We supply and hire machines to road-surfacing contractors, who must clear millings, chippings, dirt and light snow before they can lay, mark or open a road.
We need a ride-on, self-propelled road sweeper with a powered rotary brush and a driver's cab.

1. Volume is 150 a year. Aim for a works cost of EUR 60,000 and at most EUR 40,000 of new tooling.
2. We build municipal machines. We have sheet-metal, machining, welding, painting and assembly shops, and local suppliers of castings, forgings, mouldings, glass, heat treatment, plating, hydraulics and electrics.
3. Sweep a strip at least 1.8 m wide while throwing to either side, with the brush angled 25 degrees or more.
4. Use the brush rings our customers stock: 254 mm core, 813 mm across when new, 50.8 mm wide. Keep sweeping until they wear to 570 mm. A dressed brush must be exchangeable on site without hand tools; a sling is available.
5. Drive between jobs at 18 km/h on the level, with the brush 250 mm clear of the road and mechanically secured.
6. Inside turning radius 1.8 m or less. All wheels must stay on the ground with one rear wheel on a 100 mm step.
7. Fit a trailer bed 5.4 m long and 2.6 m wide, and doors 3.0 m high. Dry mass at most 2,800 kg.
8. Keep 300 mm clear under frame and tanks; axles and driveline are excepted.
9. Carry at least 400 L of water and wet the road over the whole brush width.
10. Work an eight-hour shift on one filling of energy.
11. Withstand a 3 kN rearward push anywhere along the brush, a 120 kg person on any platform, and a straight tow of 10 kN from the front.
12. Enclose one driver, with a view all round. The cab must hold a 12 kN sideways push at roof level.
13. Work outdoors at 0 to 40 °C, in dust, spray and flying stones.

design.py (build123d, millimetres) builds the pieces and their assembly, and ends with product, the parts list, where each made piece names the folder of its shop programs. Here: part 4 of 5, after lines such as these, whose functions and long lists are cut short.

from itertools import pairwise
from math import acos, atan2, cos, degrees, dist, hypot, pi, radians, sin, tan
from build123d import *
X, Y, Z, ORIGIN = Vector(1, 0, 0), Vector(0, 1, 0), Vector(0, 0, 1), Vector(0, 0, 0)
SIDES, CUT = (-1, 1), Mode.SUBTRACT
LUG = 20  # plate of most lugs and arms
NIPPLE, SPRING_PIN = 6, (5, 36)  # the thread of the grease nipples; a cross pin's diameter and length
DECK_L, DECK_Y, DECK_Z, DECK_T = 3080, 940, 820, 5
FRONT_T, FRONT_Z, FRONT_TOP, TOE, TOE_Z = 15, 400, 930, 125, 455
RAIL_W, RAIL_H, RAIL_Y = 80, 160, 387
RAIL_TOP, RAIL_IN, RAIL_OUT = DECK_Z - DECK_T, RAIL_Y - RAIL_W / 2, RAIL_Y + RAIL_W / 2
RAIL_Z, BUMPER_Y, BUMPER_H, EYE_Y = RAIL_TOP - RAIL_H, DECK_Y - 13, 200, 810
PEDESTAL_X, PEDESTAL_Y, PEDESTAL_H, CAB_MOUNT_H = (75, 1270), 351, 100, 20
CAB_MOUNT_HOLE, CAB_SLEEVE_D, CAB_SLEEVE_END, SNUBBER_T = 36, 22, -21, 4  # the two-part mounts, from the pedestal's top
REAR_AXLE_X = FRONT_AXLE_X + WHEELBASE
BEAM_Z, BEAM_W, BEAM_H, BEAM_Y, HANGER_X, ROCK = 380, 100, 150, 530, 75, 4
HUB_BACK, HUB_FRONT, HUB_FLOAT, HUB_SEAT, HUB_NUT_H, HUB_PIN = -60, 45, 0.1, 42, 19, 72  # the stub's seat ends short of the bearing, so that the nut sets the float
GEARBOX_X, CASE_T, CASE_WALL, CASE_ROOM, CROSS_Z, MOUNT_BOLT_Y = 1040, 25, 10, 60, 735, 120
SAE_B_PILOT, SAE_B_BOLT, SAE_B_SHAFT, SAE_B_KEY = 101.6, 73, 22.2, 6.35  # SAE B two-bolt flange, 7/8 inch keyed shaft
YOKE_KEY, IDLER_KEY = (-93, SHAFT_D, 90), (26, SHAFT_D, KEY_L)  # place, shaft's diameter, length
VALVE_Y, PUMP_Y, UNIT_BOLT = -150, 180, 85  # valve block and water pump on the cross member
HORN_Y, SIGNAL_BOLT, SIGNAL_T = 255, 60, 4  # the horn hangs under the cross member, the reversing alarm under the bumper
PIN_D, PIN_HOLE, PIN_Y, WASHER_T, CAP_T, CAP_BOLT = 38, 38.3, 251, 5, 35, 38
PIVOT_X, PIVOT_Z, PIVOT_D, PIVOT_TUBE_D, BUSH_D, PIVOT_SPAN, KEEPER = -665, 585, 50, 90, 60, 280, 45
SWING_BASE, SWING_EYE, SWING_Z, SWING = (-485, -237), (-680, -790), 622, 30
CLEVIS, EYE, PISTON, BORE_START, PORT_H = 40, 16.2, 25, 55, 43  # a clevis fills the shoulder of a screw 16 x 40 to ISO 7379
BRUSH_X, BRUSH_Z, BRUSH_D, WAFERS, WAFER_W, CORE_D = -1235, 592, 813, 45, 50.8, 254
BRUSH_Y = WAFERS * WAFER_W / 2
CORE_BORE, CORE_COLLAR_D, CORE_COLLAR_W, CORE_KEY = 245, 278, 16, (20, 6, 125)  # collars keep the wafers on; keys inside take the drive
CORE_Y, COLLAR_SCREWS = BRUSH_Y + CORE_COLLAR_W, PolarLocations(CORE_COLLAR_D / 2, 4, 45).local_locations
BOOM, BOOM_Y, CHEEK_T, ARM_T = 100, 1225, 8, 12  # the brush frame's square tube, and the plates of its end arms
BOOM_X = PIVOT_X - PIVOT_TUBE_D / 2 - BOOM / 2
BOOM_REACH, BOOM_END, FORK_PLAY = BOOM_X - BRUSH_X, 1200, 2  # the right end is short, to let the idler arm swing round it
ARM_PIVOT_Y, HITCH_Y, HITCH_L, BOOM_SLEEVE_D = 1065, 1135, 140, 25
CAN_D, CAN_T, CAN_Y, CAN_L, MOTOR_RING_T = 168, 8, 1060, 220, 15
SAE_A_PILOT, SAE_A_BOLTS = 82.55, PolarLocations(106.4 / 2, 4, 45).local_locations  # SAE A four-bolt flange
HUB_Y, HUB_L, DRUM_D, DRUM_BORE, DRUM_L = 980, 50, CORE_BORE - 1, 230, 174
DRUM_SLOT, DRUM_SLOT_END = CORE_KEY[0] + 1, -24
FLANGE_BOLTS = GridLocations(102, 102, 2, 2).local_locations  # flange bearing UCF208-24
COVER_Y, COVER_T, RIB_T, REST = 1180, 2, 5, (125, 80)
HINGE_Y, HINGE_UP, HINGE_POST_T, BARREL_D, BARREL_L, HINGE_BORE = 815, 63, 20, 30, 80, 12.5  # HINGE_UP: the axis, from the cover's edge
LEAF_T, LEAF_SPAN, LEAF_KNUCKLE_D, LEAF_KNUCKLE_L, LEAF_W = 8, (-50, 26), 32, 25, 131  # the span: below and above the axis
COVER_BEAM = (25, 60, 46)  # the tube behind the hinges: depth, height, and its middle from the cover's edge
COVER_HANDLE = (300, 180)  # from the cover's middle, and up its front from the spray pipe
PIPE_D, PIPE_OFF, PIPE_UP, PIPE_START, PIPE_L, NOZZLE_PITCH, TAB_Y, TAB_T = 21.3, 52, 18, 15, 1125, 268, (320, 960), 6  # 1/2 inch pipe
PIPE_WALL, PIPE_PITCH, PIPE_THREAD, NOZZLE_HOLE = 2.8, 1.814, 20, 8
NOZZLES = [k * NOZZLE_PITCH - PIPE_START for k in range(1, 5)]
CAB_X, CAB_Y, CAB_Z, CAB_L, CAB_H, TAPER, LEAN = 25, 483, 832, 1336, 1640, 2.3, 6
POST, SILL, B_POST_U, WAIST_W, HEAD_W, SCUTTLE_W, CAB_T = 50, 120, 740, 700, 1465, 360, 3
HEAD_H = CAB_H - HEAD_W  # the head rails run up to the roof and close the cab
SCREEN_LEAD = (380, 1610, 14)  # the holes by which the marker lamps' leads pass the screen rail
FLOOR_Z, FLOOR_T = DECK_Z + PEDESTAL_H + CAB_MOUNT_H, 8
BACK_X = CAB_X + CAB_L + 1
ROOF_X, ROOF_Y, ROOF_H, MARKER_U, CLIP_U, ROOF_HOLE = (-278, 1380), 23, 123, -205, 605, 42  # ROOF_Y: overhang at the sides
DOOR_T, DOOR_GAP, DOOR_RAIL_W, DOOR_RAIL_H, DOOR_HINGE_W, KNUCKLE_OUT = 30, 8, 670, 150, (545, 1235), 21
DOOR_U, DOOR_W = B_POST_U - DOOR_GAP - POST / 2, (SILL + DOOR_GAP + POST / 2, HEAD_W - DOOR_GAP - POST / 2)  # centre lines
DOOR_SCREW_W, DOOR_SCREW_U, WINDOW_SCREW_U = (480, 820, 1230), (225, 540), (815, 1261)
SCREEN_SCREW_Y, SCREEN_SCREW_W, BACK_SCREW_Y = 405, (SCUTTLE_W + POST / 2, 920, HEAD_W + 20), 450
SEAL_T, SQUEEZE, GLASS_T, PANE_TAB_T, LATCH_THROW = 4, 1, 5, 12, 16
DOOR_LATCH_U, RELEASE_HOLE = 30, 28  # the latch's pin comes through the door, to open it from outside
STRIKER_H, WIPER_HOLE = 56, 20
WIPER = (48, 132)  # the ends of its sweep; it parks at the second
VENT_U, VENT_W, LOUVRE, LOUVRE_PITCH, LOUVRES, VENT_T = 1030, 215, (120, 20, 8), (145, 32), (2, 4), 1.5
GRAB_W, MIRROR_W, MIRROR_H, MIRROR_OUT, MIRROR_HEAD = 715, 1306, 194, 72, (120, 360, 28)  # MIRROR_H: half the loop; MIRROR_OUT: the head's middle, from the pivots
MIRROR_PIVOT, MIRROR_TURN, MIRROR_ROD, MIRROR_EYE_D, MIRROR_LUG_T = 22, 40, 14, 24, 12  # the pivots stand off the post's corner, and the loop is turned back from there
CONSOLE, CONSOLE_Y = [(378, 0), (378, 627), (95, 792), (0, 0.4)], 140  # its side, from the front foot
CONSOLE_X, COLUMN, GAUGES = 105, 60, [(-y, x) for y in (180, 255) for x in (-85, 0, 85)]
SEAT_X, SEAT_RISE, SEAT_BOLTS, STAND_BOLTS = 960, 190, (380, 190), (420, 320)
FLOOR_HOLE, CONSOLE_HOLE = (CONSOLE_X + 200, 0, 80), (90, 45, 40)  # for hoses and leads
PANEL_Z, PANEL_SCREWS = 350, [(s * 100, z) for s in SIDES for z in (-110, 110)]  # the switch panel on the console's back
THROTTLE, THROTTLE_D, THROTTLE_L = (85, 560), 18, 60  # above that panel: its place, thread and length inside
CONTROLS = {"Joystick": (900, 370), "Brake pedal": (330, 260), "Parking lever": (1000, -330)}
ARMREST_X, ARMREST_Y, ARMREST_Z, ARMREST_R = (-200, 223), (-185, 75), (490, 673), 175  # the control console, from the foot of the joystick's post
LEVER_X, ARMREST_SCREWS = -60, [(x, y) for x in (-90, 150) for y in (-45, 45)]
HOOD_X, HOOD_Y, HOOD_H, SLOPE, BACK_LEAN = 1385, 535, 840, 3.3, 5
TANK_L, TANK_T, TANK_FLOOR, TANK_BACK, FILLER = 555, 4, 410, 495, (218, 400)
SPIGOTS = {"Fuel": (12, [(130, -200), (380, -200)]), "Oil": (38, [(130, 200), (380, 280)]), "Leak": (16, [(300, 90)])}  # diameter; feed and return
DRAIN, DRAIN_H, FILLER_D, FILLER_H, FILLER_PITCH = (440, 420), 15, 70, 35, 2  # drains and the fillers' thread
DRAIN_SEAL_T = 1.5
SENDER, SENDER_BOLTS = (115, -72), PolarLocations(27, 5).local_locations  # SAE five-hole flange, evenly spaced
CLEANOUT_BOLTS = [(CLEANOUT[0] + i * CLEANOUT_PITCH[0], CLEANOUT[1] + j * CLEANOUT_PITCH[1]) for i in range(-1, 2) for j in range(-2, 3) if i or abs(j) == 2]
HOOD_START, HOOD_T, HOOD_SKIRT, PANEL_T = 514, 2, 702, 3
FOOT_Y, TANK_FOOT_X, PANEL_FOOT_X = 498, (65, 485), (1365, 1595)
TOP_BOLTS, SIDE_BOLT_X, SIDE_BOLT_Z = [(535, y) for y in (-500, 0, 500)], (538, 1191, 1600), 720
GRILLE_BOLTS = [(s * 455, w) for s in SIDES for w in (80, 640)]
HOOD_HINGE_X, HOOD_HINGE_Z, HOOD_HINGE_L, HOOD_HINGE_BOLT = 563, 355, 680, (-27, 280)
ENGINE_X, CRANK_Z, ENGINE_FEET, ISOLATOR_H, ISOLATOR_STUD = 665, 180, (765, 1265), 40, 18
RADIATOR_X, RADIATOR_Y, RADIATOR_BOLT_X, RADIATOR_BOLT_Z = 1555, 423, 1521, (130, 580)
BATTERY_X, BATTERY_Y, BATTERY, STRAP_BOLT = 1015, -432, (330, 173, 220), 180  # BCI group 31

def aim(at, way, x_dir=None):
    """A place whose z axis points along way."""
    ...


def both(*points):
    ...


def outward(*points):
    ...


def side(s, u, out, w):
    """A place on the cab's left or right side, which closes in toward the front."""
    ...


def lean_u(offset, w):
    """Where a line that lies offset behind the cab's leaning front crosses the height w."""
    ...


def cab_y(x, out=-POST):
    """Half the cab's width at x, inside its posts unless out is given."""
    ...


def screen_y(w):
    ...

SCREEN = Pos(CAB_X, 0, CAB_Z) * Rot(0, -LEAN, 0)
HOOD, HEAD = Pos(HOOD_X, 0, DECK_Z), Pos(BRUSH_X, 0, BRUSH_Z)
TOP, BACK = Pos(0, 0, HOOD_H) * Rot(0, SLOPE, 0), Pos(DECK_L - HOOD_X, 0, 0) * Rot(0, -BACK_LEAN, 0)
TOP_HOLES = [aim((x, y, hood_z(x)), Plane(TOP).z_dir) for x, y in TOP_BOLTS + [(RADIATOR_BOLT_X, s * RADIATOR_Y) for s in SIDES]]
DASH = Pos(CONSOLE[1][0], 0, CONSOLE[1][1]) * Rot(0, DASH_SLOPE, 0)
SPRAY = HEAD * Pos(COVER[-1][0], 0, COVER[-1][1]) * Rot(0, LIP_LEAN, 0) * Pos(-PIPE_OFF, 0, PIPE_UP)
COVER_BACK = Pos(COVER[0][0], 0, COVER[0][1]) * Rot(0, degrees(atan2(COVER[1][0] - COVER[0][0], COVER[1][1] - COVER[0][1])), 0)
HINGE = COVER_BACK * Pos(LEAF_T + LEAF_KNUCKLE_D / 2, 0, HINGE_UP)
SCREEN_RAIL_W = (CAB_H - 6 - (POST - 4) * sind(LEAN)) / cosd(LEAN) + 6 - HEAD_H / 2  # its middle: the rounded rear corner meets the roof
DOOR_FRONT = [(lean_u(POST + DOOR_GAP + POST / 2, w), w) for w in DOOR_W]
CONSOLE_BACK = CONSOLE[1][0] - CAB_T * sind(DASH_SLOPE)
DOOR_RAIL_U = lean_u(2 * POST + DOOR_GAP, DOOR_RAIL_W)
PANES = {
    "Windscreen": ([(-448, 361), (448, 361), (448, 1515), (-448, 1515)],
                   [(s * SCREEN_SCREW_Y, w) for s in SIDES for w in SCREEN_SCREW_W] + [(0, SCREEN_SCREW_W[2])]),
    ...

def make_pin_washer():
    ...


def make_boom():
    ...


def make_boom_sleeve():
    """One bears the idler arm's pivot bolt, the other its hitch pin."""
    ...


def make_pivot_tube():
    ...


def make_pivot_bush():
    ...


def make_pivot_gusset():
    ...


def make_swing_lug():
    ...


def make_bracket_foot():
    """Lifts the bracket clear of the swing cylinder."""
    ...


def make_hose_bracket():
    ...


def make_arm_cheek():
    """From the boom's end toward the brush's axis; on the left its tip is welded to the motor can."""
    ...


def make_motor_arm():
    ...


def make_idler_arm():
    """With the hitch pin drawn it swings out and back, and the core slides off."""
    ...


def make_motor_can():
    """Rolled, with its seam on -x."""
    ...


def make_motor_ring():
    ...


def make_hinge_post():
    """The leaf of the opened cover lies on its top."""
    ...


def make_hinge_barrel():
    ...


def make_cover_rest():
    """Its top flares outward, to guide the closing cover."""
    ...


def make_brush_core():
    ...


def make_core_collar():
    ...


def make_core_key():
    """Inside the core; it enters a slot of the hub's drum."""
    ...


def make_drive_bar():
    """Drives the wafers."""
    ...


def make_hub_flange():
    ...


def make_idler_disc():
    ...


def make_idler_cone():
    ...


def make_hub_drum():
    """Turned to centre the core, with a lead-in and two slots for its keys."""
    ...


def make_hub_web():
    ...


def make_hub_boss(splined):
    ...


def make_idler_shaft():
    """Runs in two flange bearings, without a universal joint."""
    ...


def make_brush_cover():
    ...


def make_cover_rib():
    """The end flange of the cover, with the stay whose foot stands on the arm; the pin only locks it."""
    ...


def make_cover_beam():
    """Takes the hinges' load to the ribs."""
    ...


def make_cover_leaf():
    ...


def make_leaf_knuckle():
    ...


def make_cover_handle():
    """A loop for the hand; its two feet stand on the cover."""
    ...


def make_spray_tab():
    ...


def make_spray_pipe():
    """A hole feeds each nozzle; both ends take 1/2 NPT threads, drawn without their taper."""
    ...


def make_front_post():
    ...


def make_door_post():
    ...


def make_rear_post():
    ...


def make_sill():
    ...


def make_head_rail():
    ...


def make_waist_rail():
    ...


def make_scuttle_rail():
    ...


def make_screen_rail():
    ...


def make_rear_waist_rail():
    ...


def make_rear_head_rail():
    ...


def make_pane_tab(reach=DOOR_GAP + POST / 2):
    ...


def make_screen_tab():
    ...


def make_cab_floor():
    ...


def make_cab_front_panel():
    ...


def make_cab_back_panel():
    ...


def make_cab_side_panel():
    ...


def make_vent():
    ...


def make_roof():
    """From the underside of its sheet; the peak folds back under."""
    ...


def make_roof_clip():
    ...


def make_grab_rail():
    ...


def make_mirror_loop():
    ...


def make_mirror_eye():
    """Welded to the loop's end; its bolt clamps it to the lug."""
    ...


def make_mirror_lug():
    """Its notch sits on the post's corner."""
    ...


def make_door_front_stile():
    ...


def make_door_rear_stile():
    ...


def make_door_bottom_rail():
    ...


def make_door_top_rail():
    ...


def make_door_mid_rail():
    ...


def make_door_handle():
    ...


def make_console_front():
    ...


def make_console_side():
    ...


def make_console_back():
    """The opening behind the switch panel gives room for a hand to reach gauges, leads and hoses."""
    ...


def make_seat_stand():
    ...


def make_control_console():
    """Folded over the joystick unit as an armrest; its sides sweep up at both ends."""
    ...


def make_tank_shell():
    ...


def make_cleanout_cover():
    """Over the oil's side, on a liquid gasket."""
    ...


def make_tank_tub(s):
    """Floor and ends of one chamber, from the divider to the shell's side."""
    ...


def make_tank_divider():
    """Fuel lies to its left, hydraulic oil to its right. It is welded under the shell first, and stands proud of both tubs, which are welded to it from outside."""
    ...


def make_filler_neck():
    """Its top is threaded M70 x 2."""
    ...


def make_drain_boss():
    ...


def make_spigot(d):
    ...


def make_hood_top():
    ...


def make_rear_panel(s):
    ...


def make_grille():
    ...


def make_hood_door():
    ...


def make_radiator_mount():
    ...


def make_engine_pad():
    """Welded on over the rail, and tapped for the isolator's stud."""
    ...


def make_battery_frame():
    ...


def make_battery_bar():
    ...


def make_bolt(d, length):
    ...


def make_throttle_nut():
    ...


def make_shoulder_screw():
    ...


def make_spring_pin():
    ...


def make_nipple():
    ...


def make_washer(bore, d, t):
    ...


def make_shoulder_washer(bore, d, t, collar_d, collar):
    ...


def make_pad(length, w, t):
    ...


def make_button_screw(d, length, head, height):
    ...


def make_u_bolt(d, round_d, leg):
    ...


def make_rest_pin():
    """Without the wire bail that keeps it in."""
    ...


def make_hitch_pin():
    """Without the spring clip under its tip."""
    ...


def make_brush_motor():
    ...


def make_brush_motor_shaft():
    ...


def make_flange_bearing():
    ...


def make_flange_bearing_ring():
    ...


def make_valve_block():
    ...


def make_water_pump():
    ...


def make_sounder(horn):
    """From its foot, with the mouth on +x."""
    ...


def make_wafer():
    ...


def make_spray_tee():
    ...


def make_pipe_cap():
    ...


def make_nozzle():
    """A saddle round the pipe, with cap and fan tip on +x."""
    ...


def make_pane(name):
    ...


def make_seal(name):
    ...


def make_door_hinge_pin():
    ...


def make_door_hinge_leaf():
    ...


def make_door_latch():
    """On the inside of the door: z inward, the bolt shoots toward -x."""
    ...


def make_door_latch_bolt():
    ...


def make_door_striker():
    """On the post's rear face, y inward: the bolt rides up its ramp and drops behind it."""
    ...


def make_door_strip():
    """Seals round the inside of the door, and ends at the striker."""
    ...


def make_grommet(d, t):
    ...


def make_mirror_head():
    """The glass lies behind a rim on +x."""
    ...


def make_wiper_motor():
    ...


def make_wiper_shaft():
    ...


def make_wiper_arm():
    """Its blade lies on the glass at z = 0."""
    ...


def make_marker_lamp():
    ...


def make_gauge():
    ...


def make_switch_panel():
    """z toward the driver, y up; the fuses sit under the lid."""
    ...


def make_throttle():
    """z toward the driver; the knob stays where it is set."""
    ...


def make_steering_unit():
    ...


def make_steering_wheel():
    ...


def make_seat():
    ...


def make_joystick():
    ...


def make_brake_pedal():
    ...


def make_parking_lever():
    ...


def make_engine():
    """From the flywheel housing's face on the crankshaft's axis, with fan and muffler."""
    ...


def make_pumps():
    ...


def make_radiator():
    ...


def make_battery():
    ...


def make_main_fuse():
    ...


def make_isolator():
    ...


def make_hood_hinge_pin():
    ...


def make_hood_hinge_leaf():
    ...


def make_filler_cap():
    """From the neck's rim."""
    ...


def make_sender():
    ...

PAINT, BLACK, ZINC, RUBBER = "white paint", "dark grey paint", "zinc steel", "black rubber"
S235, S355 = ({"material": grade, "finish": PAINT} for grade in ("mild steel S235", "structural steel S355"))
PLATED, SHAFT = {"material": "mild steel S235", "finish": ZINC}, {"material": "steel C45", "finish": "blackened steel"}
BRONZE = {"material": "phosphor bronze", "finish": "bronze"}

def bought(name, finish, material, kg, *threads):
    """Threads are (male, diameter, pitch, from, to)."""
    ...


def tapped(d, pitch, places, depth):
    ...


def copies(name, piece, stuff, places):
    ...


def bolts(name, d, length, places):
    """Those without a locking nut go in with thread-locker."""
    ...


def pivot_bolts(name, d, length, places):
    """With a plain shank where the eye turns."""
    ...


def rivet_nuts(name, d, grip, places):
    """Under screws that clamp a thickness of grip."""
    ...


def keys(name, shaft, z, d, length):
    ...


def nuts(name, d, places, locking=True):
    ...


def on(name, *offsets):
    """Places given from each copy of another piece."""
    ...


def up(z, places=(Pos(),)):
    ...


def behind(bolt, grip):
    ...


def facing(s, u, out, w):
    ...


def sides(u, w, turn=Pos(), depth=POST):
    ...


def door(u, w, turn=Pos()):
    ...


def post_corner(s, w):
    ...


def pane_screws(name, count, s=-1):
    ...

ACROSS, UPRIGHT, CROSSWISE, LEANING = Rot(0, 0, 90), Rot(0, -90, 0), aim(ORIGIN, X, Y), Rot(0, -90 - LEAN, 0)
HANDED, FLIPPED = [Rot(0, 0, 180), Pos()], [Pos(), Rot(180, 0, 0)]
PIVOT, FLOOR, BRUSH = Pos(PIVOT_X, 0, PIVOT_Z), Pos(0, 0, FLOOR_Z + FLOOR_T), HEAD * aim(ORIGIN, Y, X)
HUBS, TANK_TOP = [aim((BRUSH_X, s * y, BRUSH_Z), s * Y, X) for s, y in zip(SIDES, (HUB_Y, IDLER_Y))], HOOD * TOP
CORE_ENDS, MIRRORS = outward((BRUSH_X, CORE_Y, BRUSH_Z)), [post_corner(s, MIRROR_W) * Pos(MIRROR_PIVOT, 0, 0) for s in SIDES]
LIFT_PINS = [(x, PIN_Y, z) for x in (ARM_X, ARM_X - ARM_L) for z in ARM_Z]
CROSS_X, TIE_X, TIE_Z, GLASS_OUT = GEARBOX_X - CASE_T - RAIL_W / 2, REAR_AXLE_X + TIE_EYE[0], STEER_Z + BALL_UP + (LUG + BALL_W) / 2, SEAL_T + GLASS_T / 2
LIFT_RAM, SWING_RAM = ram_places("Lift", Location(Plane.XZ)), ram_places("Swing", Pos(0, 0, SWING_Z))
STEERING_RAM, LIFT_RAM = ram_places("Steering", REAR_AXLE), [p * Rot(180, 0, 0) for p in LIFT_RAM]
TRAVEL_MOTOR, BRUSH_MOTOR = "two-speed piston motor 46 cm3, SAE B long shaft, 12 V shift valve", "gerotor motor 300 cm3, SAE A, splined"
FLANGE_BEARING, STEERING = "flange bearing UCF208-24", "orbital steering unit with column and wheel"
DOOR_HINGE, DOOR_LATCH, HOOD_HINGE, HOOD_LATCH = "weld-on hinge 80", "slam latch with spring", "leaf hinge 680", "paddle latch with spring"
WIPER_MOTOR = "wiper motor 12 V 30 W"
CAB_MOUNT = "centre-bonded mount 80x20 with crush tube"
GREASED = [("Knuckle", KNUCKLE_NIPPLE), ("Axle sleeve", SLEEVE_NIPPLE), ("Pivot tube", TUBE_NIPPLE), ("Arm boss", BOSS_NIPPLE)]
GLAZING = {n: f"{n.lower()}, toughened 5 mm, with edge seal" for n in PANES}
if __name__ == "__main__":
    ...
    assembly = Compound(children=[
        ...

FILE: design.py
        *copies("Spring pin", make_spring_pin(), bought("spring pin ISO 8752 5x36", "blackened steel", "spring steel", 0.004), on("Stub axle", aim(Z * HUB_PIN, X))),  # Spring pin
        *copies("Clevis bolt", make_shoulder_screw(), bought("shoulder screw ISO 7379 16x40, M12", "blackened steel", "steel", 0.11, (True, 12, 1.75, -Z * CLEVIS, -Z * (CLEVIS + 18))), up(CLEVIS / 2, LIFT_RAM[1:] + SWING_RAM + STEERING_RAM)),  # Clevis bolt
        *copies("Clevis washer", make_washer(13, 24, 2.5), {"bought": "ISO7089 M12"}, behind("Clevis bolt", CLEVIS)),  # Clevis washer
        *nuts("Clevis nut", 12, up(2.5, on("Clevis washer"))),  # Clevis nut

        *copies("Boom", make_boom(), S355, [Pos(BOOM_X, -BOOM_Y, BRUSH_Z) * ACROSS]),  # Boom
        *copies("Pivot tube", make_pivot_tube(), S355, up(5.5 - PIVOT_SPAN / 2, [PIVOT * ACROSS])),  # Pivot tube
        *copies("Pivot bush", make_pivot_bush(), BRONZE, up(PIVOT_SPAN / 2 - 5.5, [PIVOT * turn for turn in FLIPPED])),  # Pivot bush
        *copies("Grease nipple", make_nipple(), bought("grease nipple DIN 71412 A M6", ZINC, "steel", 0.003, (True, NIPPLE, 1, ORIGIN, -Z * 4.5)), [p for name, at in GREASED for p in on(name, aim(at, X))]),  # Grease nipple
        *copies("Pivot gusset", make_pivot_gusset(), S355, [Pos(PIVOT_X, 0, BRUSH_Z + z) for z in (-BOOM / 2 - CHEEK_T, BOOM / 2)]),  # Pivot gusset
        *copies("Swing lug", make_swing_lug(), S355, [Pos(*SWING_EYE, SWING_Z)]),  # Swing lug
        *copies("Bracket foot", make_bracket_foot(), S355, [Pos(BOOM_X + 12, -732, BRUSH_Z + BOOM / 2)]),  # Bracket foot
        *copies("Hose bracket", make_hose_bracket(), S355, up(LUG, on("Bracket foot"))),  # Hose bracket
        *bolts("Bracket bolt", 10, 12, on("Hose bracket", Pos(125, 0, 10))),  # Bracket bolt
        *copies("Arm cheek", make_arm_cheek(), S355, [Pos(BOOM_X, s * BOOM_Y, BRUSH_Z + k * (BOOM + CHEEK_T) / 2 - FORK_PLAY * (s > 0 > k)) * turn for s, turn in zip(SIDES, FLIPPED[::-1]) for k in SIDES]),  # Arm cheek
        *copies("Motor arm", make_motor_arm(), S355, [HEAD * Pos(0, -BOOM_Y - ARM_T / 2, 0)]),  # Motor arm
        *copies("Idler arm", make_idler_arm(), S355, [HEAD * Pos(0, BOOM_Y + ARM_T / 2, 0)]),  # Idler arm
        *pivot_bolts("Arm bolt", 16, 140, [Pos(BOOM_X, ARM_PIVOT_Y, BRUSH_Z + BOOM / 2 + CHEEK_T)]),  # Arm bolt
        *copies("Hitch pin", make_hitch_pin(), bought("bent hitch pin 16x140 with collar", ZINC, "steel", 0.35), on("Arm bolt", Pos(0, HITCH_Y - ARM_PIVOT_Y, 0))),  # Hitch pin
        *copies("Boom sleeve", make_boom_sleeve(), S235, up(-CHEEK_T, on("Arm bolt") + on("Hitch pin"))),  # Boom sleeve
        *nuts("Arm nut", 16, behind("Arm bolt", BOOM + 2 * CHEEK_T + FORK_PLAY)),  # Arm nut
        *copies("Motor can", make_motor_can(), S235, outward((BRUSH_X, CAN_Y, BRUSH_Z))[:1]),  # Motor can
        *copies("Motor ring", make_motor_ring(), S355, up(-CAN_Y, [BRUSH])),  # Motor ring
        *copies("Brush motor", make_brush_motor(), bought(BRUSH_MOTOR, BLACK, "cast iron", 7, *tapped(10, 1.5, SAE_A_BOLTS, 19)), on("Motor can")),  # Brush motor
        *copies("Brush motor shaft", make_brush_motor_shaft(), bought(BRUSH_MOTOR, "steel", "steel", 1, *tapped(12, 1.75, up(HUB_Y + 1 - CAN_Y), 30)), on("Motor can")),  # Brush motor shaft
        *bolts("Brush motor bolt", 10, 30, on("Motor ring", *up(MOTOR_RING_T, SAE_A_BOLTS))),  # Brush motor bolt
        *copies("Flange bearing", make_flange_bearing(), bought(FLANGE_BEARING, BLACK, "cast iron", 1.4), [BRUSH * Pos(0, 0, BOOM_Y + ARM_T), BRUSH * Pos(0, 0, BOOM_Y) * Rot(0, 180, 0)]),  # Flange bearing
        *copies("Flange bearing ring", make_flange_bearing_ring(), bought(FLANGE_BEARING, "steel", "steel", 0.5, (False, 8, 1.25, (19.05, 0, 44), (26.4, 0, 44))), on("Flange bearing")),  # Flange bearing ring
        *copies("Set screw", make_washer(0, 8, -8), {"bought": "ISO4026 M8x8"}, on("Flange bearing", aim((27.05, 0, 44), X))),  # Set screw
        *bolts("Bearing bolt", 12, 60, on("Flange bearing", *up(15, FLANGE_BOLTS))[:4]),  # Bearing bolt
        *nuts("Bearing nut", 12, behind("Bearing bolt", 30 + ARM_T)),  # Bearing nut
        *copies("Hinge post", make_hinge_post(), S355, [HEAD * p for p in both((HINGE.position.X + BARREL_D / 2, HINGE_Y, BOOM / 2))]),  # Hinge post
        *copies("Hinge barrel", make_hinge_barrel(), S235, [HEAD * HINGE * p for p in outward((0, HINGE_Y, 0))]),  # Hinge barrel
        *copies("Cover rest", make_cover_rest(), S355, [HEAD * p * turn for p, turn in zip(both((REST[0], COVER_Y + 1, REST[1])), HANDED)]),  # Cover rest

        *copies("Brush core", make_brush_core(), S235, [BRUSH]),  # Brush core
        *copies("Drive bar", make_drive_bar(), S235, [BRUSH * turn * Pos(CORE_D / 2, 0, 0) for turn in HANDED]),  # Drive bar
        *copies("Core key", make_core_key(), S235, [CORE_ENDS[0] * turn * Pos(((CORE_BORE / 2) ** 2 - (CORE_KEY[0] / 2) ** 2) ** 0.5, 0, DRUM_SLOT_END - 5) for turn in HANDED]),  # Core key
        *copies("Core collar", make_core_collar(), PLATED, [BRUSH * Pos(0, 0, s * (CORE_Y - CORE_COLLAR_W / 2)) for s in SIDES]),  # Core collar
        *copies("Collar screw", make_button_screw(6, 16, 10.5, 3.3), {"bought": "ISO7380 M6x16"}, on("Core collar", *[aim(p.position, p.position) for p in COLLAR_SCREWS])),  # Collar screw
        *copies("Wafer", make_wafer(), bought("polypropylene brush wafer 10 x 32 inch on a steel ring", "#2c2c2c plastic", "PP", 1.5), [BRUSH * Pos(0, 0, (k + 0.5) * WAFER_W - BRUSH_Y) * HANDED[k % 2] for k in range(WAFERS)]),  # Wafer
        *copies("Hub flange", make_hub_flange(), S235, CORE_ENDS[:1]),  # Hub flange
        *copies("Hub drum", make_hub_drum(), S235, on("Hub flange")),  # Hub drum
        *copies("Drive boss", make_hub_boss(True), S355, HUBS[:1]),  # Drive boss
        *copies("Idler boss", make_hub_boss(False), S355, HUBS[1:]),  # Idler boss
        *copies("Hub web", make_hub_web(), S355, up(20, HUBS[:1])),  # Hub web
        *copies("Idler disc", make_idler_disc(), S235, CORE_ENDS[1:]),  # Idler disc
        *copies("Idler cone", make_idler_cone(), S235, on("Idler disc")),  # Idler cone
        *copies("Idler shaft", make_idler_shaft(), SHAFT, HUBS[1:]),  # Idler shaft
        *keys("Key", "Idler shaft", *IDLER_KEY),  # Key
        *keys("Yoke key", "Output shaft", *YOKE_KEY),  # Yoke key
        *copies("Pin washer", make_pin_washer(), PLATED, outward(*LIFT_PINS) + [p * FLIPPED[1] for p in HUBS] + [aim((REAR_AXLE_X + s * (HANGER_X + FRONT_T), 0, BEAM_Z), s * X) for s in SIDES]),  # Pin washer
        *bolts("Pin bolt", 12, 30, up(WASHER_T, on("Pin washer"))),  # Pin bolt

        *copies("Brush cover", make_brush_cover(), S235, [HEAD]),  # Brush cover
        *copies("Cover rib", make_cover_rib(), S235, [HEAD * p for p in both((0, COVER_Y - RIB_T / 2, 0))]),  # Cover rib
        *copies("Cover beam", make_cover_beam(), S235, [HEAD * COVER_BACK * Pos(-COVER_T - COVER_BEAM[0] / 2, RIB_T - COVER_Y, COVER_BEAM[2]) * ACROSS]),  # Cover beam
        *copies("Cover leaf", make_cover_leaf(), S235, [HEAD * COVER_BACK * p for p in both((0, HINGE_Y, HINGE_UP))]),  # Cover leaf
        *copies("Leaf knuckle", make_leaf_knuckle(), S235, on("Hinge barrel", *up(LEAF_W / 2, FLIPPED))),  # Leaf knuckle
        *pivot_bolts("Cover bolt", 12, 150, up(LEAF_W / 2, on("Hinge barrel"))),  # Cover bolt
        *nuts("Cover nut", 12, behind("Cover bolt", LEAF_W)),  # Cover nut
        *copies("Rest pin", make_rest_pin(), bought("wire-lock pin 10", ZINC, "steel", 0.03), [HEAD * p for p in outward((REST[0], COVER_Y + RIB_T + 1, REST[1]))]),  # Rest pin
        *copies("Spray tab", make_spray_tab(), S235, [SPRAY * p for p in both(*[(0, y, 0) for y in TAB_Y])]),  # Spray tab
        *copies("Cover handle", make_cover_handle(), S235, [SPRAY * p for p in both((PIPE_OFF, *COVER_HANDLE))]),  # Cover handle
        *copies("Spray pipe", make_spray_pipe(), PLATED, [SPRAY * aim(Y * s * PIPE_START, s * Y, -Z) for s in SIDES]),  # Spray pipe
        *copies("Spray tee", make_spray_tee(), bought("tee 1/2 with barb and check valve", ZINC, "galvanised steel", 0.2, *[(False, PIPE_D, PIPE_PITCH, Y * s * PIPE_START, Y * s * 32) for s in SIDES]), [SPRAY]),  # Spray tee
        *copies("Pipe cap", make_pipe_cap(), bought("pipe cap 1/2", ZINC, "steel", 0.05, (False, PIPE_D, PIPE_PITCH, -Z * 16, Z * 2)), up(PIPE_L, on("Spray pipe"))),  # Pipe cap
        *copies("Nozzle", make_nozzle(), bought("clamp-on fan nozzle, 80 degrees", "white plastic", "PA6", 0.03), on("Spray pipe", *[Pos(0, 0, z) for z in NOZZLES])),  # Nozzle
        *copies("Pipe U bolt", make_u_bolt(6, PIPE_D, 28), bought("U-bolt M6 for 1/2 pipe", ZINC, "steel", 0.02, *[(True, 6, 1, (s * (PIPE_D / 2 + 3), 0, 10), (s * (PIPE_D / 2 + 3), 0, 28)) for s in SIDES]), on("Spray tab", FLIPPED[1])),  # Pipe U bolt
        *nuts("Pipe nut", 6, on("Pipe U bolt", *[Pos(s * (PIPE_D / 2 + 3), 0, PIPE_D / 2 + TAB_T) for s in SIDES])),  # Pipe nut

        *copies("Cab mount", make_shoulder_washer(CAB_SLEEVE_D, 80, CAB_MOUNT_H, CAB_MOUNT_HOLE, 6), bought(CAB_MOUNT, RUBBER, "rubber", 0.15), [p * FLIPPED[1] for p in both(*[(x, PEDESTAL_Y, FLOOR_Z) for x in PEDESTAL_X])]),  # Cab mount
        *copies("Cab mount tube", make_washer(16.5, CAB_SLEEVE_D, CAB_MOUNT_H - CAB_SLEEVE_END), bought(CAB_MOUNT, ZINC, "steel", 0.05), on("Cab mount")),  # Cab mount tube
        *copies("Rebound rubber", make_washer(CAB_SLEEVE_D, 60, 17), bought("rebound rubber 60x17", RUBBER, "rubber", 0.05), up(CAB_MOUNT_H + 6, on("Cab mount"))),  # Rebound rubber
        *copies("Snubbing washer", make_washer(17, 60, SNUBBER_T), bought("snubbing washer 17x60x4", ZINC, "steel", 0.08), up(CAB_MOUNT_H - CAB_SLEEVE_END, on("Cab mount"))),  # Snubbing washer
        *bolts("Cab bolt", 16, 80, behind("Cab mount", FLOOR_T)),  # Cab bolt
        *nuts("Cab nut", 16, up(SNUBBER_T, on("Snubbing washer"))),  # Cab nut
        *copies("Cab floor", make_cab_floor(), S235, up(FLOOR_Z)),  # Cab floor
        *copies("Grommet", make_grommet(FLOOR_HOLE[2], FLOOR_T), bought("grommet 80x8", RUBBER, "rubber EPDM", 0.04), [Pos(*FLOOR_HOLE[:2], FLOOR_Z)]),  # Grommet
        *copies("Sill", make_sill(), S355, sides(lean_u(POST, SILL / 2), SILL / 2)),  # Sill
        *copies("Front post", make_front_post(), S355, sides(lean_u(POST / 2, 0), 0, LEANING)),  # Front post
        *copies("Door post", make_door_post(), S355, sides(B_POST_U + POST / 2, SILL, UPRIGHT)),  # Door post
        *copies("Rear post", make_rear_post(), S355, sides(CAB_L - POST / 2, 0, UPRIGHT)),  # Rear post
        *copies("Head rail", make_head_rail(), S355, sides(lean_u(POST, HEAD_W + HEAD_H / 2), HEAD_W + HEAD_H / 2)),  # Head rail
        *copies("Waist rail", make_waist_rail(), S355, [p * turn for p, turn in zip(sides(B_POST_U + POST, WAIST_W + POST / 2), FLIPPED)]),  # Waist rail

        *copies("Scuttle rail", make_scuttle_rail(), S355, [SCREEN * Pos(2 + POST / 2, -screen_y(SCUTTLE_W + POST), SCUTTLE_W + POST / 2) * CROSSWISE]),  # Scuttle rail
        *copies("Screen rail", make_screen_rail(), S355, [SCREEN * Pos(2 + POST / 2, -screen_y(SCREEN_RAIL_W + HEAD_H / 2), SCREEN_RAIL_W) * CROSSWISE]),  # Screen rail
        *copies("Rear waist rail", make_rear_waist_rail(), S355, [Pos(BACK_X - POST / 2, -cab_y(BACK_X - POST / 2), CAB_Z + WAIST_W + POST / 2) * CROSSWISE]),  # Rear waist rail
        *copies("Rear head rail", make_rear_head_rail(), S355, [Pos(BACK_X - POST / 2, -cab_y(BACK_X - POST / 2), CAB_Z + HEAD_W + HEAD_H / 2) * CROSSWISE]),  # Rear head rail
        *copies("Screen tab", make_screen_tab(), S355, [SCREEN * aim((2, s * SCREEN_SCREW_Y, SCREEN_SCREW_W[1]), X, s * Y) for s in SIDES]),  # Screen tab

        *copies("Pane tab", make_pane_tab(), S355, [side(1, u, -PANE_TAB_T, w) * aim(ORIGIN, Y, way) for (u, w), way in zip(PANES["Right window"][1], [-Z] * 2 + [X] * 3 + [-Plane(SCREEN).x_dir] * 3)]),  # Pane tab
        *copies("Cab front panel", make_cab_front_panel(), S235, [SCREEN * Pos(8, 0, SCUTTLE_W)]),  # Cab front panel
        *copies("Cab back panel", make_cab_back_panel(), S235, [FLOOR * Pos(BACK_X - 10, 0, 0)]),  # Cab back panel
        *copies("Cab side panel", make_cab_side_panel(), S235, sides(VENT_U, VENT_W, depth=12 + CAB_T)),  # Cab side panel
        *copies("Vent", make_vent(), {**S235, "material": "steel DC01"}, [facing(s, VENT_U, -6, VENT_W) for s in SIDES]),  # Vent
        *copies("Vent filter", make_pad(310, 160, 10), bought("dust filter mat 310x160x10", "grey plastic", "foam", 0.02), [facing(s, VENT_U, -16 - CAB_T, VENT_W) for s in SIDES]),  # Vent filter
        *copies("Roof", make_roof(), S235, up(CAB_Z + CAB_H)),  # Roof
        *copies("Roof clip", make_roof_clip(), S235, [side(s, CLIP_U, ROOF_Y, CAB_H + CAB_T) * turn for s, turn in zip(SIDES, HANDED)]),  # Roof clip
        *bolts("Clip bolt", 6, 20, [facing(s, CLIP_U, ROOF_Y + 5, CAB_H - ROOF_HOLE) for s in SIDES]),  # Clip bolt
        *copies("Marker lamp", make_marker_lamp(), bought("marker lamp 12 V 2 W", "#e8a020 plastic", "PC", 0.08, (True, 6, 1, ORIGIN, -Z * 15)), [facing(s, MARKER_U, ROOF_Y, CAB_H - ROOF_HOLE) for s in SIDES]),  # Marker lamp
        *copies("Lead grommet", make_grommet(SCREEN_LEAD[2], POST), bought("sleeve grommet 14x50", RUBBER, "rubber EPDM", 0.008), [SCREEN * aim((2, s * SCREEN_LEAD[0], SCREEN_LEAD[1]), X) for s in SIDES]),  # Lead grommet
        *rivet_nuts("Roof nut", 6, 0, up(-5, on("Clip bolt")) + on("Marker lamp")),  # Roof nut
        *copies("Grab rail", make_grab_rail(), S235, [post_corner(s, GRAB_W) for s in SIDES]),  # Grab rail
        *copies("Mirror lug", make_mirror_lug(), S235, [pivot * p for pivot in MIRRORS for p in up(MIRROR_H + MIRROR_ROD / 2, FLIPPED)]),  # Mirror lug
        *copies("Mirror loop", make_mirror_loop(), S235, [pivot * Rot(0, 0, -s * MIRROR_TURN) for pivot, s in zip(MIRRORS, SIDES)]),  # Mirror loop
        *copies("Mirror eye", make_mirror_eye(), S235, on("Mirror loop", *up(MIRROR_H - MIRROR_ROD / 2, FLIPPED))),  # Mirror eye
        *bolts("Loop bolt", 8, 25, on("Mirror eye", FLIPPED[1])),  # Loop bolt
        *copies("Mirror", make_mirror_head(), bought("mirror head 120x360", "light grey plastic", "ABS", 1, *tapped(6, 1, up(MIRROR_H - MIRROR_ROD / 2, FLIPPED), -20)), [p * Pos(MIRROR_OUT, 0, 0) * Rot(0, 0, -90 * s) for p, s in zip(on("Mirror loop"), SIDES)]),  # Mirror
        *copies("Mirror bolt", make_button_screw(6, 30, 10.5, 3.3), {"bought": "ISO7380 M6x30"}, on("Mirror", *up(MIRROR_H + MIRROR_ROD / 2, FLIPPED))),  # Mirror bolt
        *copies("Door front stile", make_door_front_stile(), S235, door(*DOOR_FRONT[0], LEANING)),  # Door front stile
        *copies("Door rear stile", make_door_rear_stile(), S235, door(DOOR_U, DOOR_W[0], UPRIGHT)),  # Door rear stile
        *copies("Door bottom rail", make_door_bottom_rail(), S235, door(*DOOR_FRONT[0])),  # Door bottom rail
        *copies("Door top rail", make_door_top_rail(), S235, door(*DOOR_FRONT[1])),  # Door top rail
        *copies("Door mid rail", make_door_mid_rail(), S235, door(DOOR_RAIL_U, DOOR_RAIL_W)),  # Door mid rail
        *copies("Door handle", make_door_handle(), S235, on("Door mid rail", aim((365, DOOR_T / 2, 0), Y, X))),  # Door handle
        *copies("Door hinge pin", make_door_hinge_pin(), bought(DOOR_HINGE, PAINT, "steel", 0.15), [side(-1, B_POST_U - DOOR_GAP / 2, KNUCKLE_OUT, w) * aim(ORIGIN, -Z, Y) for w in DOOR_HINGE_W]),  # Door hinge pin
        *copies("Door hinge leaf", make_door_hinge_leaf(), bought(DOOR_HINGE, PAINT, "steel", 0.1), on("Door hinge pin")),  # Door hinge leaf
        *copies("Door strip", make_door_strip(), bought("self-adhesive door strip 20x14", RUBBER, "rubber EPDM", 0.8), [side(-1, 0, -DOOR_T - 5, 0)]),  # Door strip
        *copies("Door latch", make_door_latch(), bought(DOOR_LATCH, BLACK, "zinc", 0.3), on("Door mid rail", aim((DOOR_LATCH_U, DOOR_T / 2, 0), Y, X))),  # Door latch
        *copies("Door latch bolt", make_door_latch_bolt(), bought(DOOR_LATCH, ZINC, "steel", 0.1), on("Door latch")),  # Door latch bolt
        *copies("Door striker", make_door_striker(), bought("weld-on striker for a slam latch", PAINT, "steel", 0.1), [side(-1, lean_u(POST, DOOR_RAIL_W), 0, DOOR_RAIL_W) * Rot(0, -LEAN, 0)]),  # Door striker
        *bolts("Door latch screw", 6, 20, on("Door latch", *both((0, 38, 4)))),  # Door latch screw
        *rivet_nuts("Door latch nut", 6, 4, on("Door latch screw")),  # Door latch nut
        *copies("Release seal", make_washer(RELEASE_HOLE, 40, SEAL_T + SQUEEZE), bought("self-adhesive rubber washer 28x40x5", RUBBER, "rubber EPDM", 0.004), on("Door latch", aim((LATCH_THROW / 2, 0, -DOOR_T), -Z))),  # Release seal
        *copies("Windscreen", make_pane("Windscreen"), bought(GLAZING["Windscreen"], "clear", "glass", 13), [SCREEN * Pos(2 - GLASS_OUT, 0, 0) * Rot(0, 0, -90)]),  # Windscreen
        *copies("Windscreen seal", make_seal("Windscreen"), bought(GLAZING["Windscreen"], RUBBER, "rubber EPDM", 0.6), on("Windscreen")),  # Windscreen seal
        *copies("Rear window", make_pane("Rear window"), bought(GLAZING["Rear window"], "clear", "glass", 10), [Pos(BACK_X + GLASS_OUT, 0, CAB_Z) * ACROSS]),  # Rear window
        *copies("Rear window seal", make_seal("Rear window"), bought(GLAZING["Rear window"], RUBBER, "rubber EPDM", 0.6), on("Rear window")),  # Rear window seal
        *copies("Side window", make_pane("Side window"), bought(GLAZING["Side window"], "clear", "glass", 6), [side(s, sum(WINDOW_SCREW_U) / 2, GLASS_OUT, 0) * turn for s, turn in zip(SIDES, HANDED[::-1])]),  # Side window
        *copies("Side window seal", make_seal("Side window"), bought(GLAZING["Side window"], RUBBER, "rubber EPDM", 0.4), on("Side window")),  # Side window seal
        *copies("Door glass", make_pane("Door glass"), bought(GLAZING["Door glass"], "clear", "glass", 13), [side(-1, 0, GLASS_OUT, 0)]),  # Door glass
        *copies("Door seal", make_seal("Door glass"), bought(GLAZING["Door glass"], RUBBER, "rubber EPDM", 0.6), on("Door glass")),  # Door seal
        *copies("Right window", make_pane("Right window"), bought(GLAZING["Right window"], "clear", "glass", 13), [side(1, 0, GLASS_OUT, 0)]),  # Right window
        *copies("Right window seal", make_seal("Right window"), bought(GLAZING["Right window"], RUBBER, "rubber EPDM", 0.6), on("Right window")),  # Right window seal
        *copies("Window washer", make_washer(6.4, 20, 2), bought("nylon washer 6.4x20x2", "black plastic", "PA6", 0.0006), pane_screws("Door glass", 8) + pane_screws("Right window", 8, 1) + pane_screws("Windscreen", 6) + pane_screws("Rear window", 4) + pane_screws("Side window", 4)),  # Window washer
        *copies("Window screw", make_button_screw(6, 25, 10.5, 3.3), {"bought": "ISO7380 M6x25"}, up(2, on("Window washer"))),  # Window screw
        *copies("Window spacer", make_shoulder_washer(6.4, 20, SEAL_T, 10, GLASS_T - 0.5), bought("nylon shoulder washer 6.4x20x4, collar 10", "black plastic", "PA6", 0.0012), up(-GLASS_T - SEAL_T, on("Window washer"))),  # Window spacer
        *rivet_nuts("Door nut", 6, 0, on("Window spacer")[:8]),  # Door nut
        *rivet_nuts("Window nut", 6, 0, [p for k, p in enumerate(on("Window spacer")[16:]) if k not in (1, 4)]),  # Window nut
        *copies("Wiper motor", make_wiper_motor(), bought(WIPER_MOTOR, BLACK, "steel", 1), [SCREEN * aim((2 + POST, 0, SCREEN_SCREW_W[2]), -X, Y)]),  # Wiper motor
        *copies("Wiper shaft", make_wiper_shaft(), bought(WIPER_MOTOR, "steel", "stainless steel", 0.05), on("Wiper motor", Rot(0, 0, WIPER[1]))),  # Wiper shaft
        *copies("Wiper seal", make_shoulder_washer(11, 30, SEAL_T + SQUEEZE, WIPER_HOLE, GLASS_T - SQUEEZE), bought("rubber grommet for a wiper boss, 11x20", RUBBER, "rubber EPDM", 0.001), up(POST, on("Wiper motor"))),  # Wiper seal
        *bolts("Wiper bolt", 6, 20, on("Wiper motor", *[aim((s * 60, 0, -5), -Z) for s in SIDES])),  # Wiper bolt
        *rivet_nuts("Wiper nut", 6, 5, on("Wiper bolt")),  # Wiper nut
        *copies("Wiper arm", make_wiper_arm(), bought("wiper arm with blade 400", BLACK, "steel", 0.3), up(POST + SEAL_T + GLASS_T, on("Wiper shaft"))),  # Wiper arm
        *copies("Console front", make_console_front(), S235, [FLOOR * Pos(CONSOLE_X, 0, 0)]),  # Console front
        *copies("Console side", make_console_side(), S235, on("Console front", *both((0, CONSOLE_Y - CAB_T / 2, 0)))),  # Console side
        *copies("Console back", make_console_back(), S235, on("Console front")),  # Console back
        *copies("Gauge", make_gauge(), bought("gauge 52 mm 12 V", BLACK, "ABS", 0.1, (True, 52, 1.5, ORIGIN, -Z * 25)), on("Console front", *[DASH * Pos(x, y, 0) for x, y in GAUGES])),  # Gauge
        *copies("Gauge nut", make_washer(52, 62, 10), bought("ring nut M52x1.5", BLACK, "PA6", 0.01, (False, 52, 1.5, ORIGIN, Z * 10)), behind("Gauge", CAB_T)),  # Gauge nut
        *copies("Console grommet", make_grommet(CONSOLE_HOLE[2], CAB_T), bought("grommet 40x3", RUBBER, "rubber EPDM", 0.01), on("Console front", *outward((CONSOLE_HOLE[0], CONSOLE_Y - CAB_T, CONSOLE_HOLE[1])))),  # Console grommet
        *copies("Switch panel", make_switch_panel(), bought("switch panel 12 V with key, range, horn, light and turn switches, and fuses 5 to 20 A", BLACK, "ABS", 1.2), on("Console front", Pos(CONSOLE_BACK, 0, PANEL_Z) * CROSSWISE)),  # Switch panel
        *bolts("Switch panel bolt", 6, 20, on("Switch panel", *[Pos(x, y, 3) for x, y in PANEL_SCREWS])),  # Switch panel bolt
        *rivet_nuts("Switch panel nut", 6, 3, on("Switch panel bolt")),  # Switch panel nut
        *copies("Throttle", make_throttle(), bought("vernier hand throttle for a push-pull cable", BLACK, "steel", 0.3, (True, THROTTLE_D, 1.5, ORIGIN, -Z * 20)), on("Console front", Pos(CONSOLE_BACK, *THROTTLE) * CROSSWISE)),  # Throttle
        *copies("Throttle nut", make_throttle_nut(), bought("thin nut M18x1.5 to ISO 8675", ZINC, "steel", 0.02, (False, THROTTLE_D, 1.5, ORIGIN, Z * 9)), behind("Throttle", CAB_T)),  # Throttle nut
        *copies("Steering unit", make_steering_unit(), bought(STEERING, BLACK, "cast iron", 6), on("Console front", DASH * Pos(-COLUMN, 0, 0))),  # Steering unit
        *copies("Steering wheel", make_steering_wheel(), bought(STEERING, "black plastic", "PP", 1.5), on("Steering unit")),  # Steering wheel
        *bolts("Column bolt", 6, 20, on("Steering unit", *both((0, 50, 6)))),  # Column bolt
        *rivet_nuts("Column nut", 6, 6, on("Column bolt")),  # Column nut
        *copies("Seat stand", make_seat_stand(), S235, [FLOOR * Pos(SEAT_X, 0, 0)]),  # Seat stand
        *bolts("Stand bolt", 8, 12, on("Seat stand", *up(4, GridLocations(*STAND_BOLTS, 2, 2).local_locations))),  # Stand bolt
        *copies("Seat", make_seat(), bought("suspension seat with belt", "light grey plastic", "steel", 22), up(SEAT_RISE, on("Seat stand"))),  # Seat
        *bolts("Seat bolt", 8, 25, on("Seat", *up(6, GridLocations(*SEAT_BOLTS, 2, 2).local_locations))),  # Seat bolt
        *rivet_nuts("Seat nut", 8, 6, on("Seat bolt")),  # Seat nut
        *copies("Joystick", make_joystick(), bought("joystick unit on a post, for a push-pull cable, with neutral, reverse and rocker switches", "light grey plastic", "steel", 6, *tapped(6, 1, [Pos(x, y, ARMREST_Z[1] - CAB_T) for x, y in ARMREST_SCREWS], -15)), [FLOOR * Pos(*CONTROLS["Joystick"], 0)]),  # Joystick
        *copies("Control console", make_control_console(), S235, on("Joystick")),  # Control console
        *copies("Armrest screw", make_button_screw(6, 16, 10.5, 3.3), {"bought": "ISO7380 M6x16"}, on("Joystick", *[Pos(x, y, ARMREST_Z[1]) for x, y in ARMREST_SCREWS])),  # Armrest screw
        *copies("Brake pedal", make_brake_pedal(), bought("brake pedal with master cylinder and stop-lamp switch", BLACK, "steel", 3), [FLOOR * Pos(*CONTROLS["Brake pedal"], 0)]),  # Brake pedal
        *copies("Parking lever", make_parking_lever(), bought("over-centre parking brake lever", BLACK, "steel", 1.5), [FLOOR * Pos(*CONTROLS["Parking lever"], 0)]),  # Parking lever
        *bolts("Control bolt", 8, 16, [FLOOR * Pos(x + s * 55, y, 6) for x, y in CONTROLS.values() for s in SIDES]),  # Control bolt

        *copies("Valve block", make_valve_block(), bought("solenoid valve block 12 V, priority flow 14 L/min at 103 bar, brush 172 bar, swing held to 3 L/min with cross-port reliefs 140 bar, float with a reducing-relieving valve 0 to 50 bar", BLACK, "cast iron", 9), [Pos(CROSS_X, VALVE_Y, CROSS_Z + RAIL_W / 2)]),  # Valve block
        *copies("Water pump", make_water_pump(), bought("diaphragm pump 12 V 170 W, 26 L/min, shut-off 3 bar, with strainer", BLACK, "steel", 2.5), [Pos(CROSS_X, PUMP_Y, CROSS_Z + RAIL_W / 2)]),  # Water pump
        *bolts("Unit bolt", 8, 25, [p for name in ("Valve block", "Water pump") for p in on(name, *both((0, UNIT_BOLT, 8)))]),  # Unit bolt
        *rivet_nuts("Unit nut", 8, 8, on("Unit bolt")),  # Unit nut
        *copies("Horn", make_sounder(True), bought("disc horn 12 V 40 W, 110 dB, on its bracket", BLACK, "steel", 0.3), [aim((CROSS_X, HORN_Y, CROSS_Z - RAIL_W / 2), -Z, -X)]),  # Horn
        *copies("Reversing alarm", make_sounder(False), bought("reversing alarm 12 V 5 W, 102 dB, sealed", BLACK, "PA6", 0.3), [aim((DECK_L - RAIL_W / 2, 0, RAIL_TOP - BUMPER_H), -Z, X)]),  # Reversing alarm
        *bolts("Signal bolt", 8, 20, [p for name in ("Horn", "Reversing alarm") for p in on(name, *both((0, SIGNAL_BOLT, SIGNAL_T)))]),  # Signal bolt
        *rivet_nuts("Signal nut", 8, SIGNAL_T, on("Signal bolt")),  # Signal nut
        *copies("Engine pad", make_engine_pad(), S355, [HOOD * p for p in both(*[(x, RAIL_Y, 0) for x in ENGINE_FEET])]),  # Engine pad
        *copies("Isolator", make_isolator(), bought("bobbin mount 70x40, M12 stud and socket", RUBBER, "rubber bonded to steel", 0.3, (True, 12, 1.75, ORIGIN, -Z * ISOLATOR_STUD), *tapped(12, 1.75, up(ISOLATOR_H), -18)), up(LUG, on("Engine pad"))),  # Isolator
        *copies("Engine", make_engine(), bought("diesel engine 3.3 L 63 kW with muffler", BLACK, "cast iron", 290, *tapped(12, 1.75, [aim(Y * s * SAE_B_BOLT, X) for s in SIDES], 30)), [HOOD * Pos(ENGINE_X, 0, CRANK_Z)]),  # Engine

        *bolts("Engine bolt", 12, 40, up(ISOLATOR_H + 25, on("Isolator"))),  # Engine bolt
        *copies("Pumps", make_pumps(), bought("piston pump 46 cm3 with lever control and charge pump, and gear pump 29 cm3, SAE B", BLACK, "cast iron", 42), on("Engine", aim(ORIGIN, -X, Z))),  # Pumps
        *bolts("Pump bolt", 12, 40, on("Pumps", *both((0, SAE_B_BOLT, 16)))),  # Pump bolt
        *copies("Radiator mount", make_radiator_mount(), S235, [HOOD * p for p in both((0, RADIATOR_Y, 0))]),  # Radiator mount
        *copies("Radiator", make_radiator(), bought("radiator with oil cooler and return filter", BLACK, "aluminium", 28), [HOOD * Pos(RADIATOR_X, 0, 0)]),  # Radiator
        *bolts("Radiator bolt", 8, 20, on("Radiator mount", *[aim((RADIATOR_X - 4, 0, z), -X) for z in RADIATOR_BOLT_Z])),  # Radiator bolt
        *rivet_nuts("Radiator nut", 8, 4, on("Radiator bolt")),  # Radiator nut
        *copies("Battery", make_battery(), bought("starter battery 12 V 1000 CCA", "black plastic", "PP", 25), [HOOD * Pos(BATTERY_X, BATTERY_Y, 0)]),  # Battery
        *copies("Main fuse", make_main_fuse(), bought("battery terminal clamp with fuse 80 A", "#b02020 plastic", "brass", 0.15), on("Battery", Pos(-110, 55, BATTERY[2]))),  # Main fuse

        *copies("Battery frame", make_battery_frame(), S235, on("Battery")),  # Battery frame
        *copies("Battery bar", make_battery_bar(), S235, up(BATTERY[2], on("Battery"))),  # Battery bar
        *copies("Battery bolt", make_bolt(8, BATTERY[2]), bought("battery hold-down bolt M8x220", ZINC, "steel", 0.09, (True, 8, 1.25, Z * (50 - BATTERY[2]), -Z * BATTERY[2])), on("Battery bar", *[Pos(s * STRAP_BOLT, 0, 5) for s in SIDES])),  # Battery bolt
        *copies("Tank shell", make_tank_shell(), S235, [HOOD]),  # Tank shell
        *copies("Tank tub", make_tank_tub(-1), S235, [HOOD]),  # Tank tub
        *copies("Oil tub", make_tank_tub(1), S235, [HOOD]),  # Oil tub
        *copies("Tank divider", make_tank_divider(), S235, [HOOD]),  # Tank divider
        *copies("Cleanout cover", make_cleanout_cover(), S235, [TANK_TOP]),  # Cleanout cover
        *bolts("Cleanout bolt", 6, 10, [TANK_TOP * Pos(*p, TANK_T) for p in CLEANOUT_BOLTS]),  # Cleanout bolt
        *copies("Sender", make_sender(), bought("fuel level sender 12 V with gasket, SAE five-hole", ZINC, "steel", 0.3), [TANK_TOP * Pos(*SENDER, 0)]),  # Sender
        *bolts("Sender bolt", 5, 10, on("Sender", *up(4, SENDER_BOLTS))),  # Sender bolt
        *copies("Filler neck", make_filler_neck(), S235, [TANK_TOP * Pos(FILLER[0], s * FILLER[1], TANK_T * (s > 0)) for s in SIDES]),  # Filler neck
        *copies("Filler cap", make_filler_cap(), bought("vented screw cap M70x2 with seal", "light grey plastic", "PA6", 0.06, (False, FILLER_D, FILLER_PITCH, -Z * 14, ORIGIN)), up(FILLER_H, on("Filler neck"))),  # Filler cap
        *copies("Fuel spigot", make_spigot(SPIGOTS["Fuel"][0]), S235, [HOOD * aim((*p, TANK_FLOOR), -Z) for p in SPIGOTS["Fuel"][1]]),  # Fuel spigot
        *copies("Oil spigot", make_spigot(SPIGOTS["Oil"][0]), S235, [HOOD * aim((*p, TANK_FLOOR), -Z) for p in SPIGOTS["Oil"][1]]),  # Oil spigot
        *copies("Leak spigot", make_spigot(SPIGOTS["Leak"][0]), S235, [HOOD * aim((*p, TANK_FLOOR), -Z) for p in SPIGOTS["Leak"][1]]),  # Leak spigot
        *copies("Drain boss", make_drain_boss(), S235, [HOOD * p * FLIPPED[1] for p in both((*DRAIN, TANK_FLOOR))]),  # Drain boss
        *copies("Drain seal", make_washer(12.2, 19, DRAIN_SEAL_T), bought("bonded seal M12, steel with an NBR lip", ZINC, "steel", 0.002), up(DRAIN_H, on("Drain boss"))),  # Drain seal
        *bolts("Drain plug", 12, 16, up(DRAIN_SEAL_T, on("Drain seal"))),  # Drain plug
        *copies("Left panel", make_rear_panel(-1), S235, [HOOD]),  # Left panel
        *copies("Right panel", make_rear_panel(1), S235, [HOOD]),  # Right panel
        *bolts("Foot bolt", 8, 20, [HOOD * p for p in both(*[(x, FOOT_Y, TANK_T) for x in TANK_FOOT_X], *[(x, FOOT_Y, PANEL_T) for x in PANEL_FOOT_X])]),  # Foot bolt
        *bolts("Mount bolt", 8, 25, on("Radiator mount", *both((RADIATOR_BOLT_X, RADIATOR_Y - RAIL_Y, 4)))),  # Mount bolt
        *rivet_nuts("Deck nut", 8, 0, [HOOD * p for p in both(*[(x, FOOT_Y, 0) for x in TANK_FOOT_X + PANEL_FOOT_X], (RADIATOR_BOLT_X, 2 * RADIATOR_Y - RAIL_Y, 0))]),  # Deck nut
        *rivet_nuts("Rail nut", 8, DECK_T, [HOOD * p for p in both((RADIATOR_BOLT_X, RAIL_Y, 0))]),  # Rail nut
        *copies("Grille", make_grille(), S235, [HOOD * BACK]),  # Grille
        *bolts("Grille bolt", 8, 20, on("Grille", *[aim((HOOD_T, y, w), X) for y, w in GRILLE_BOLTS])),  # Grille bolt
        *rivet_nuts("Grille nut", 8, HOOD_T, on("Grille bolt")),  # Grille nut
        *copies("Hood top", make_hood_top(), S235, [HOOD]),  # Hood top
        *bolts("Hood bolt", 8, 20, [HOOD * p for p in up(HOOD_T, TOP_HOLES + outward((SIDE_BOLT_X[0], HOOD_Y, SIDE_BOLT_Z)))]),  # Hood bolt
        *rivet_nuts("Hood nut", 8, HOOD_T, on("Hood bolt")),  # Hood nut
        *bolts("Panel bolt", 8, 20, [HOOD * p for p in outward(*[(x, HOOD_Y + HOOD_T, SIDE_BOLT_Z) for x in SIDE_BOLT_X[1:]])]),  # Panel bolt
        *rivet_nuts("Panel nut", 8, HOOD_T, on("Panel bolt")),  # Panel nut
        *copies("Hood door", make_hood_door(), S235, [HOOD * p for p in both((0, HOOD_Y + HOOD_T / 2, 0))]),  # Hood door
        *copies("Hood hinge pin", make_hood_hinge_pin(), bought(HOOD_HINGE, PAINT, "steel", 0.6), [HOOD * aim((HOOD_HINGE_X, s * (HOOD_Y + 5), HOOD_HINGE_Z), s * Z, X) for s in SIDES]),  # Hood hinge pin
        *copies("Hood hinge leaf", make_hood_hinge_leaf(), bought(HOOD_HINGE, PAINT, "steel", 0.7), on("Hood hinge pin")),  # Hood hinge leaf
        *copies("Hinge screw", make_button_screw(6, 16, 10.5, 3.3), {"bought": "ISO7380 M6x16"}, on("Hood hinge pin", *[aim((HOOD_HINGE_BOLT[0], -3, s * HOOD_HINGE_BOLT[1]), Y) for s in SIDES])),  # Hinge screw
        *rivet_nuts("Hinge nut", 6, 2, on("Hinge screw")),  # Hinge nut
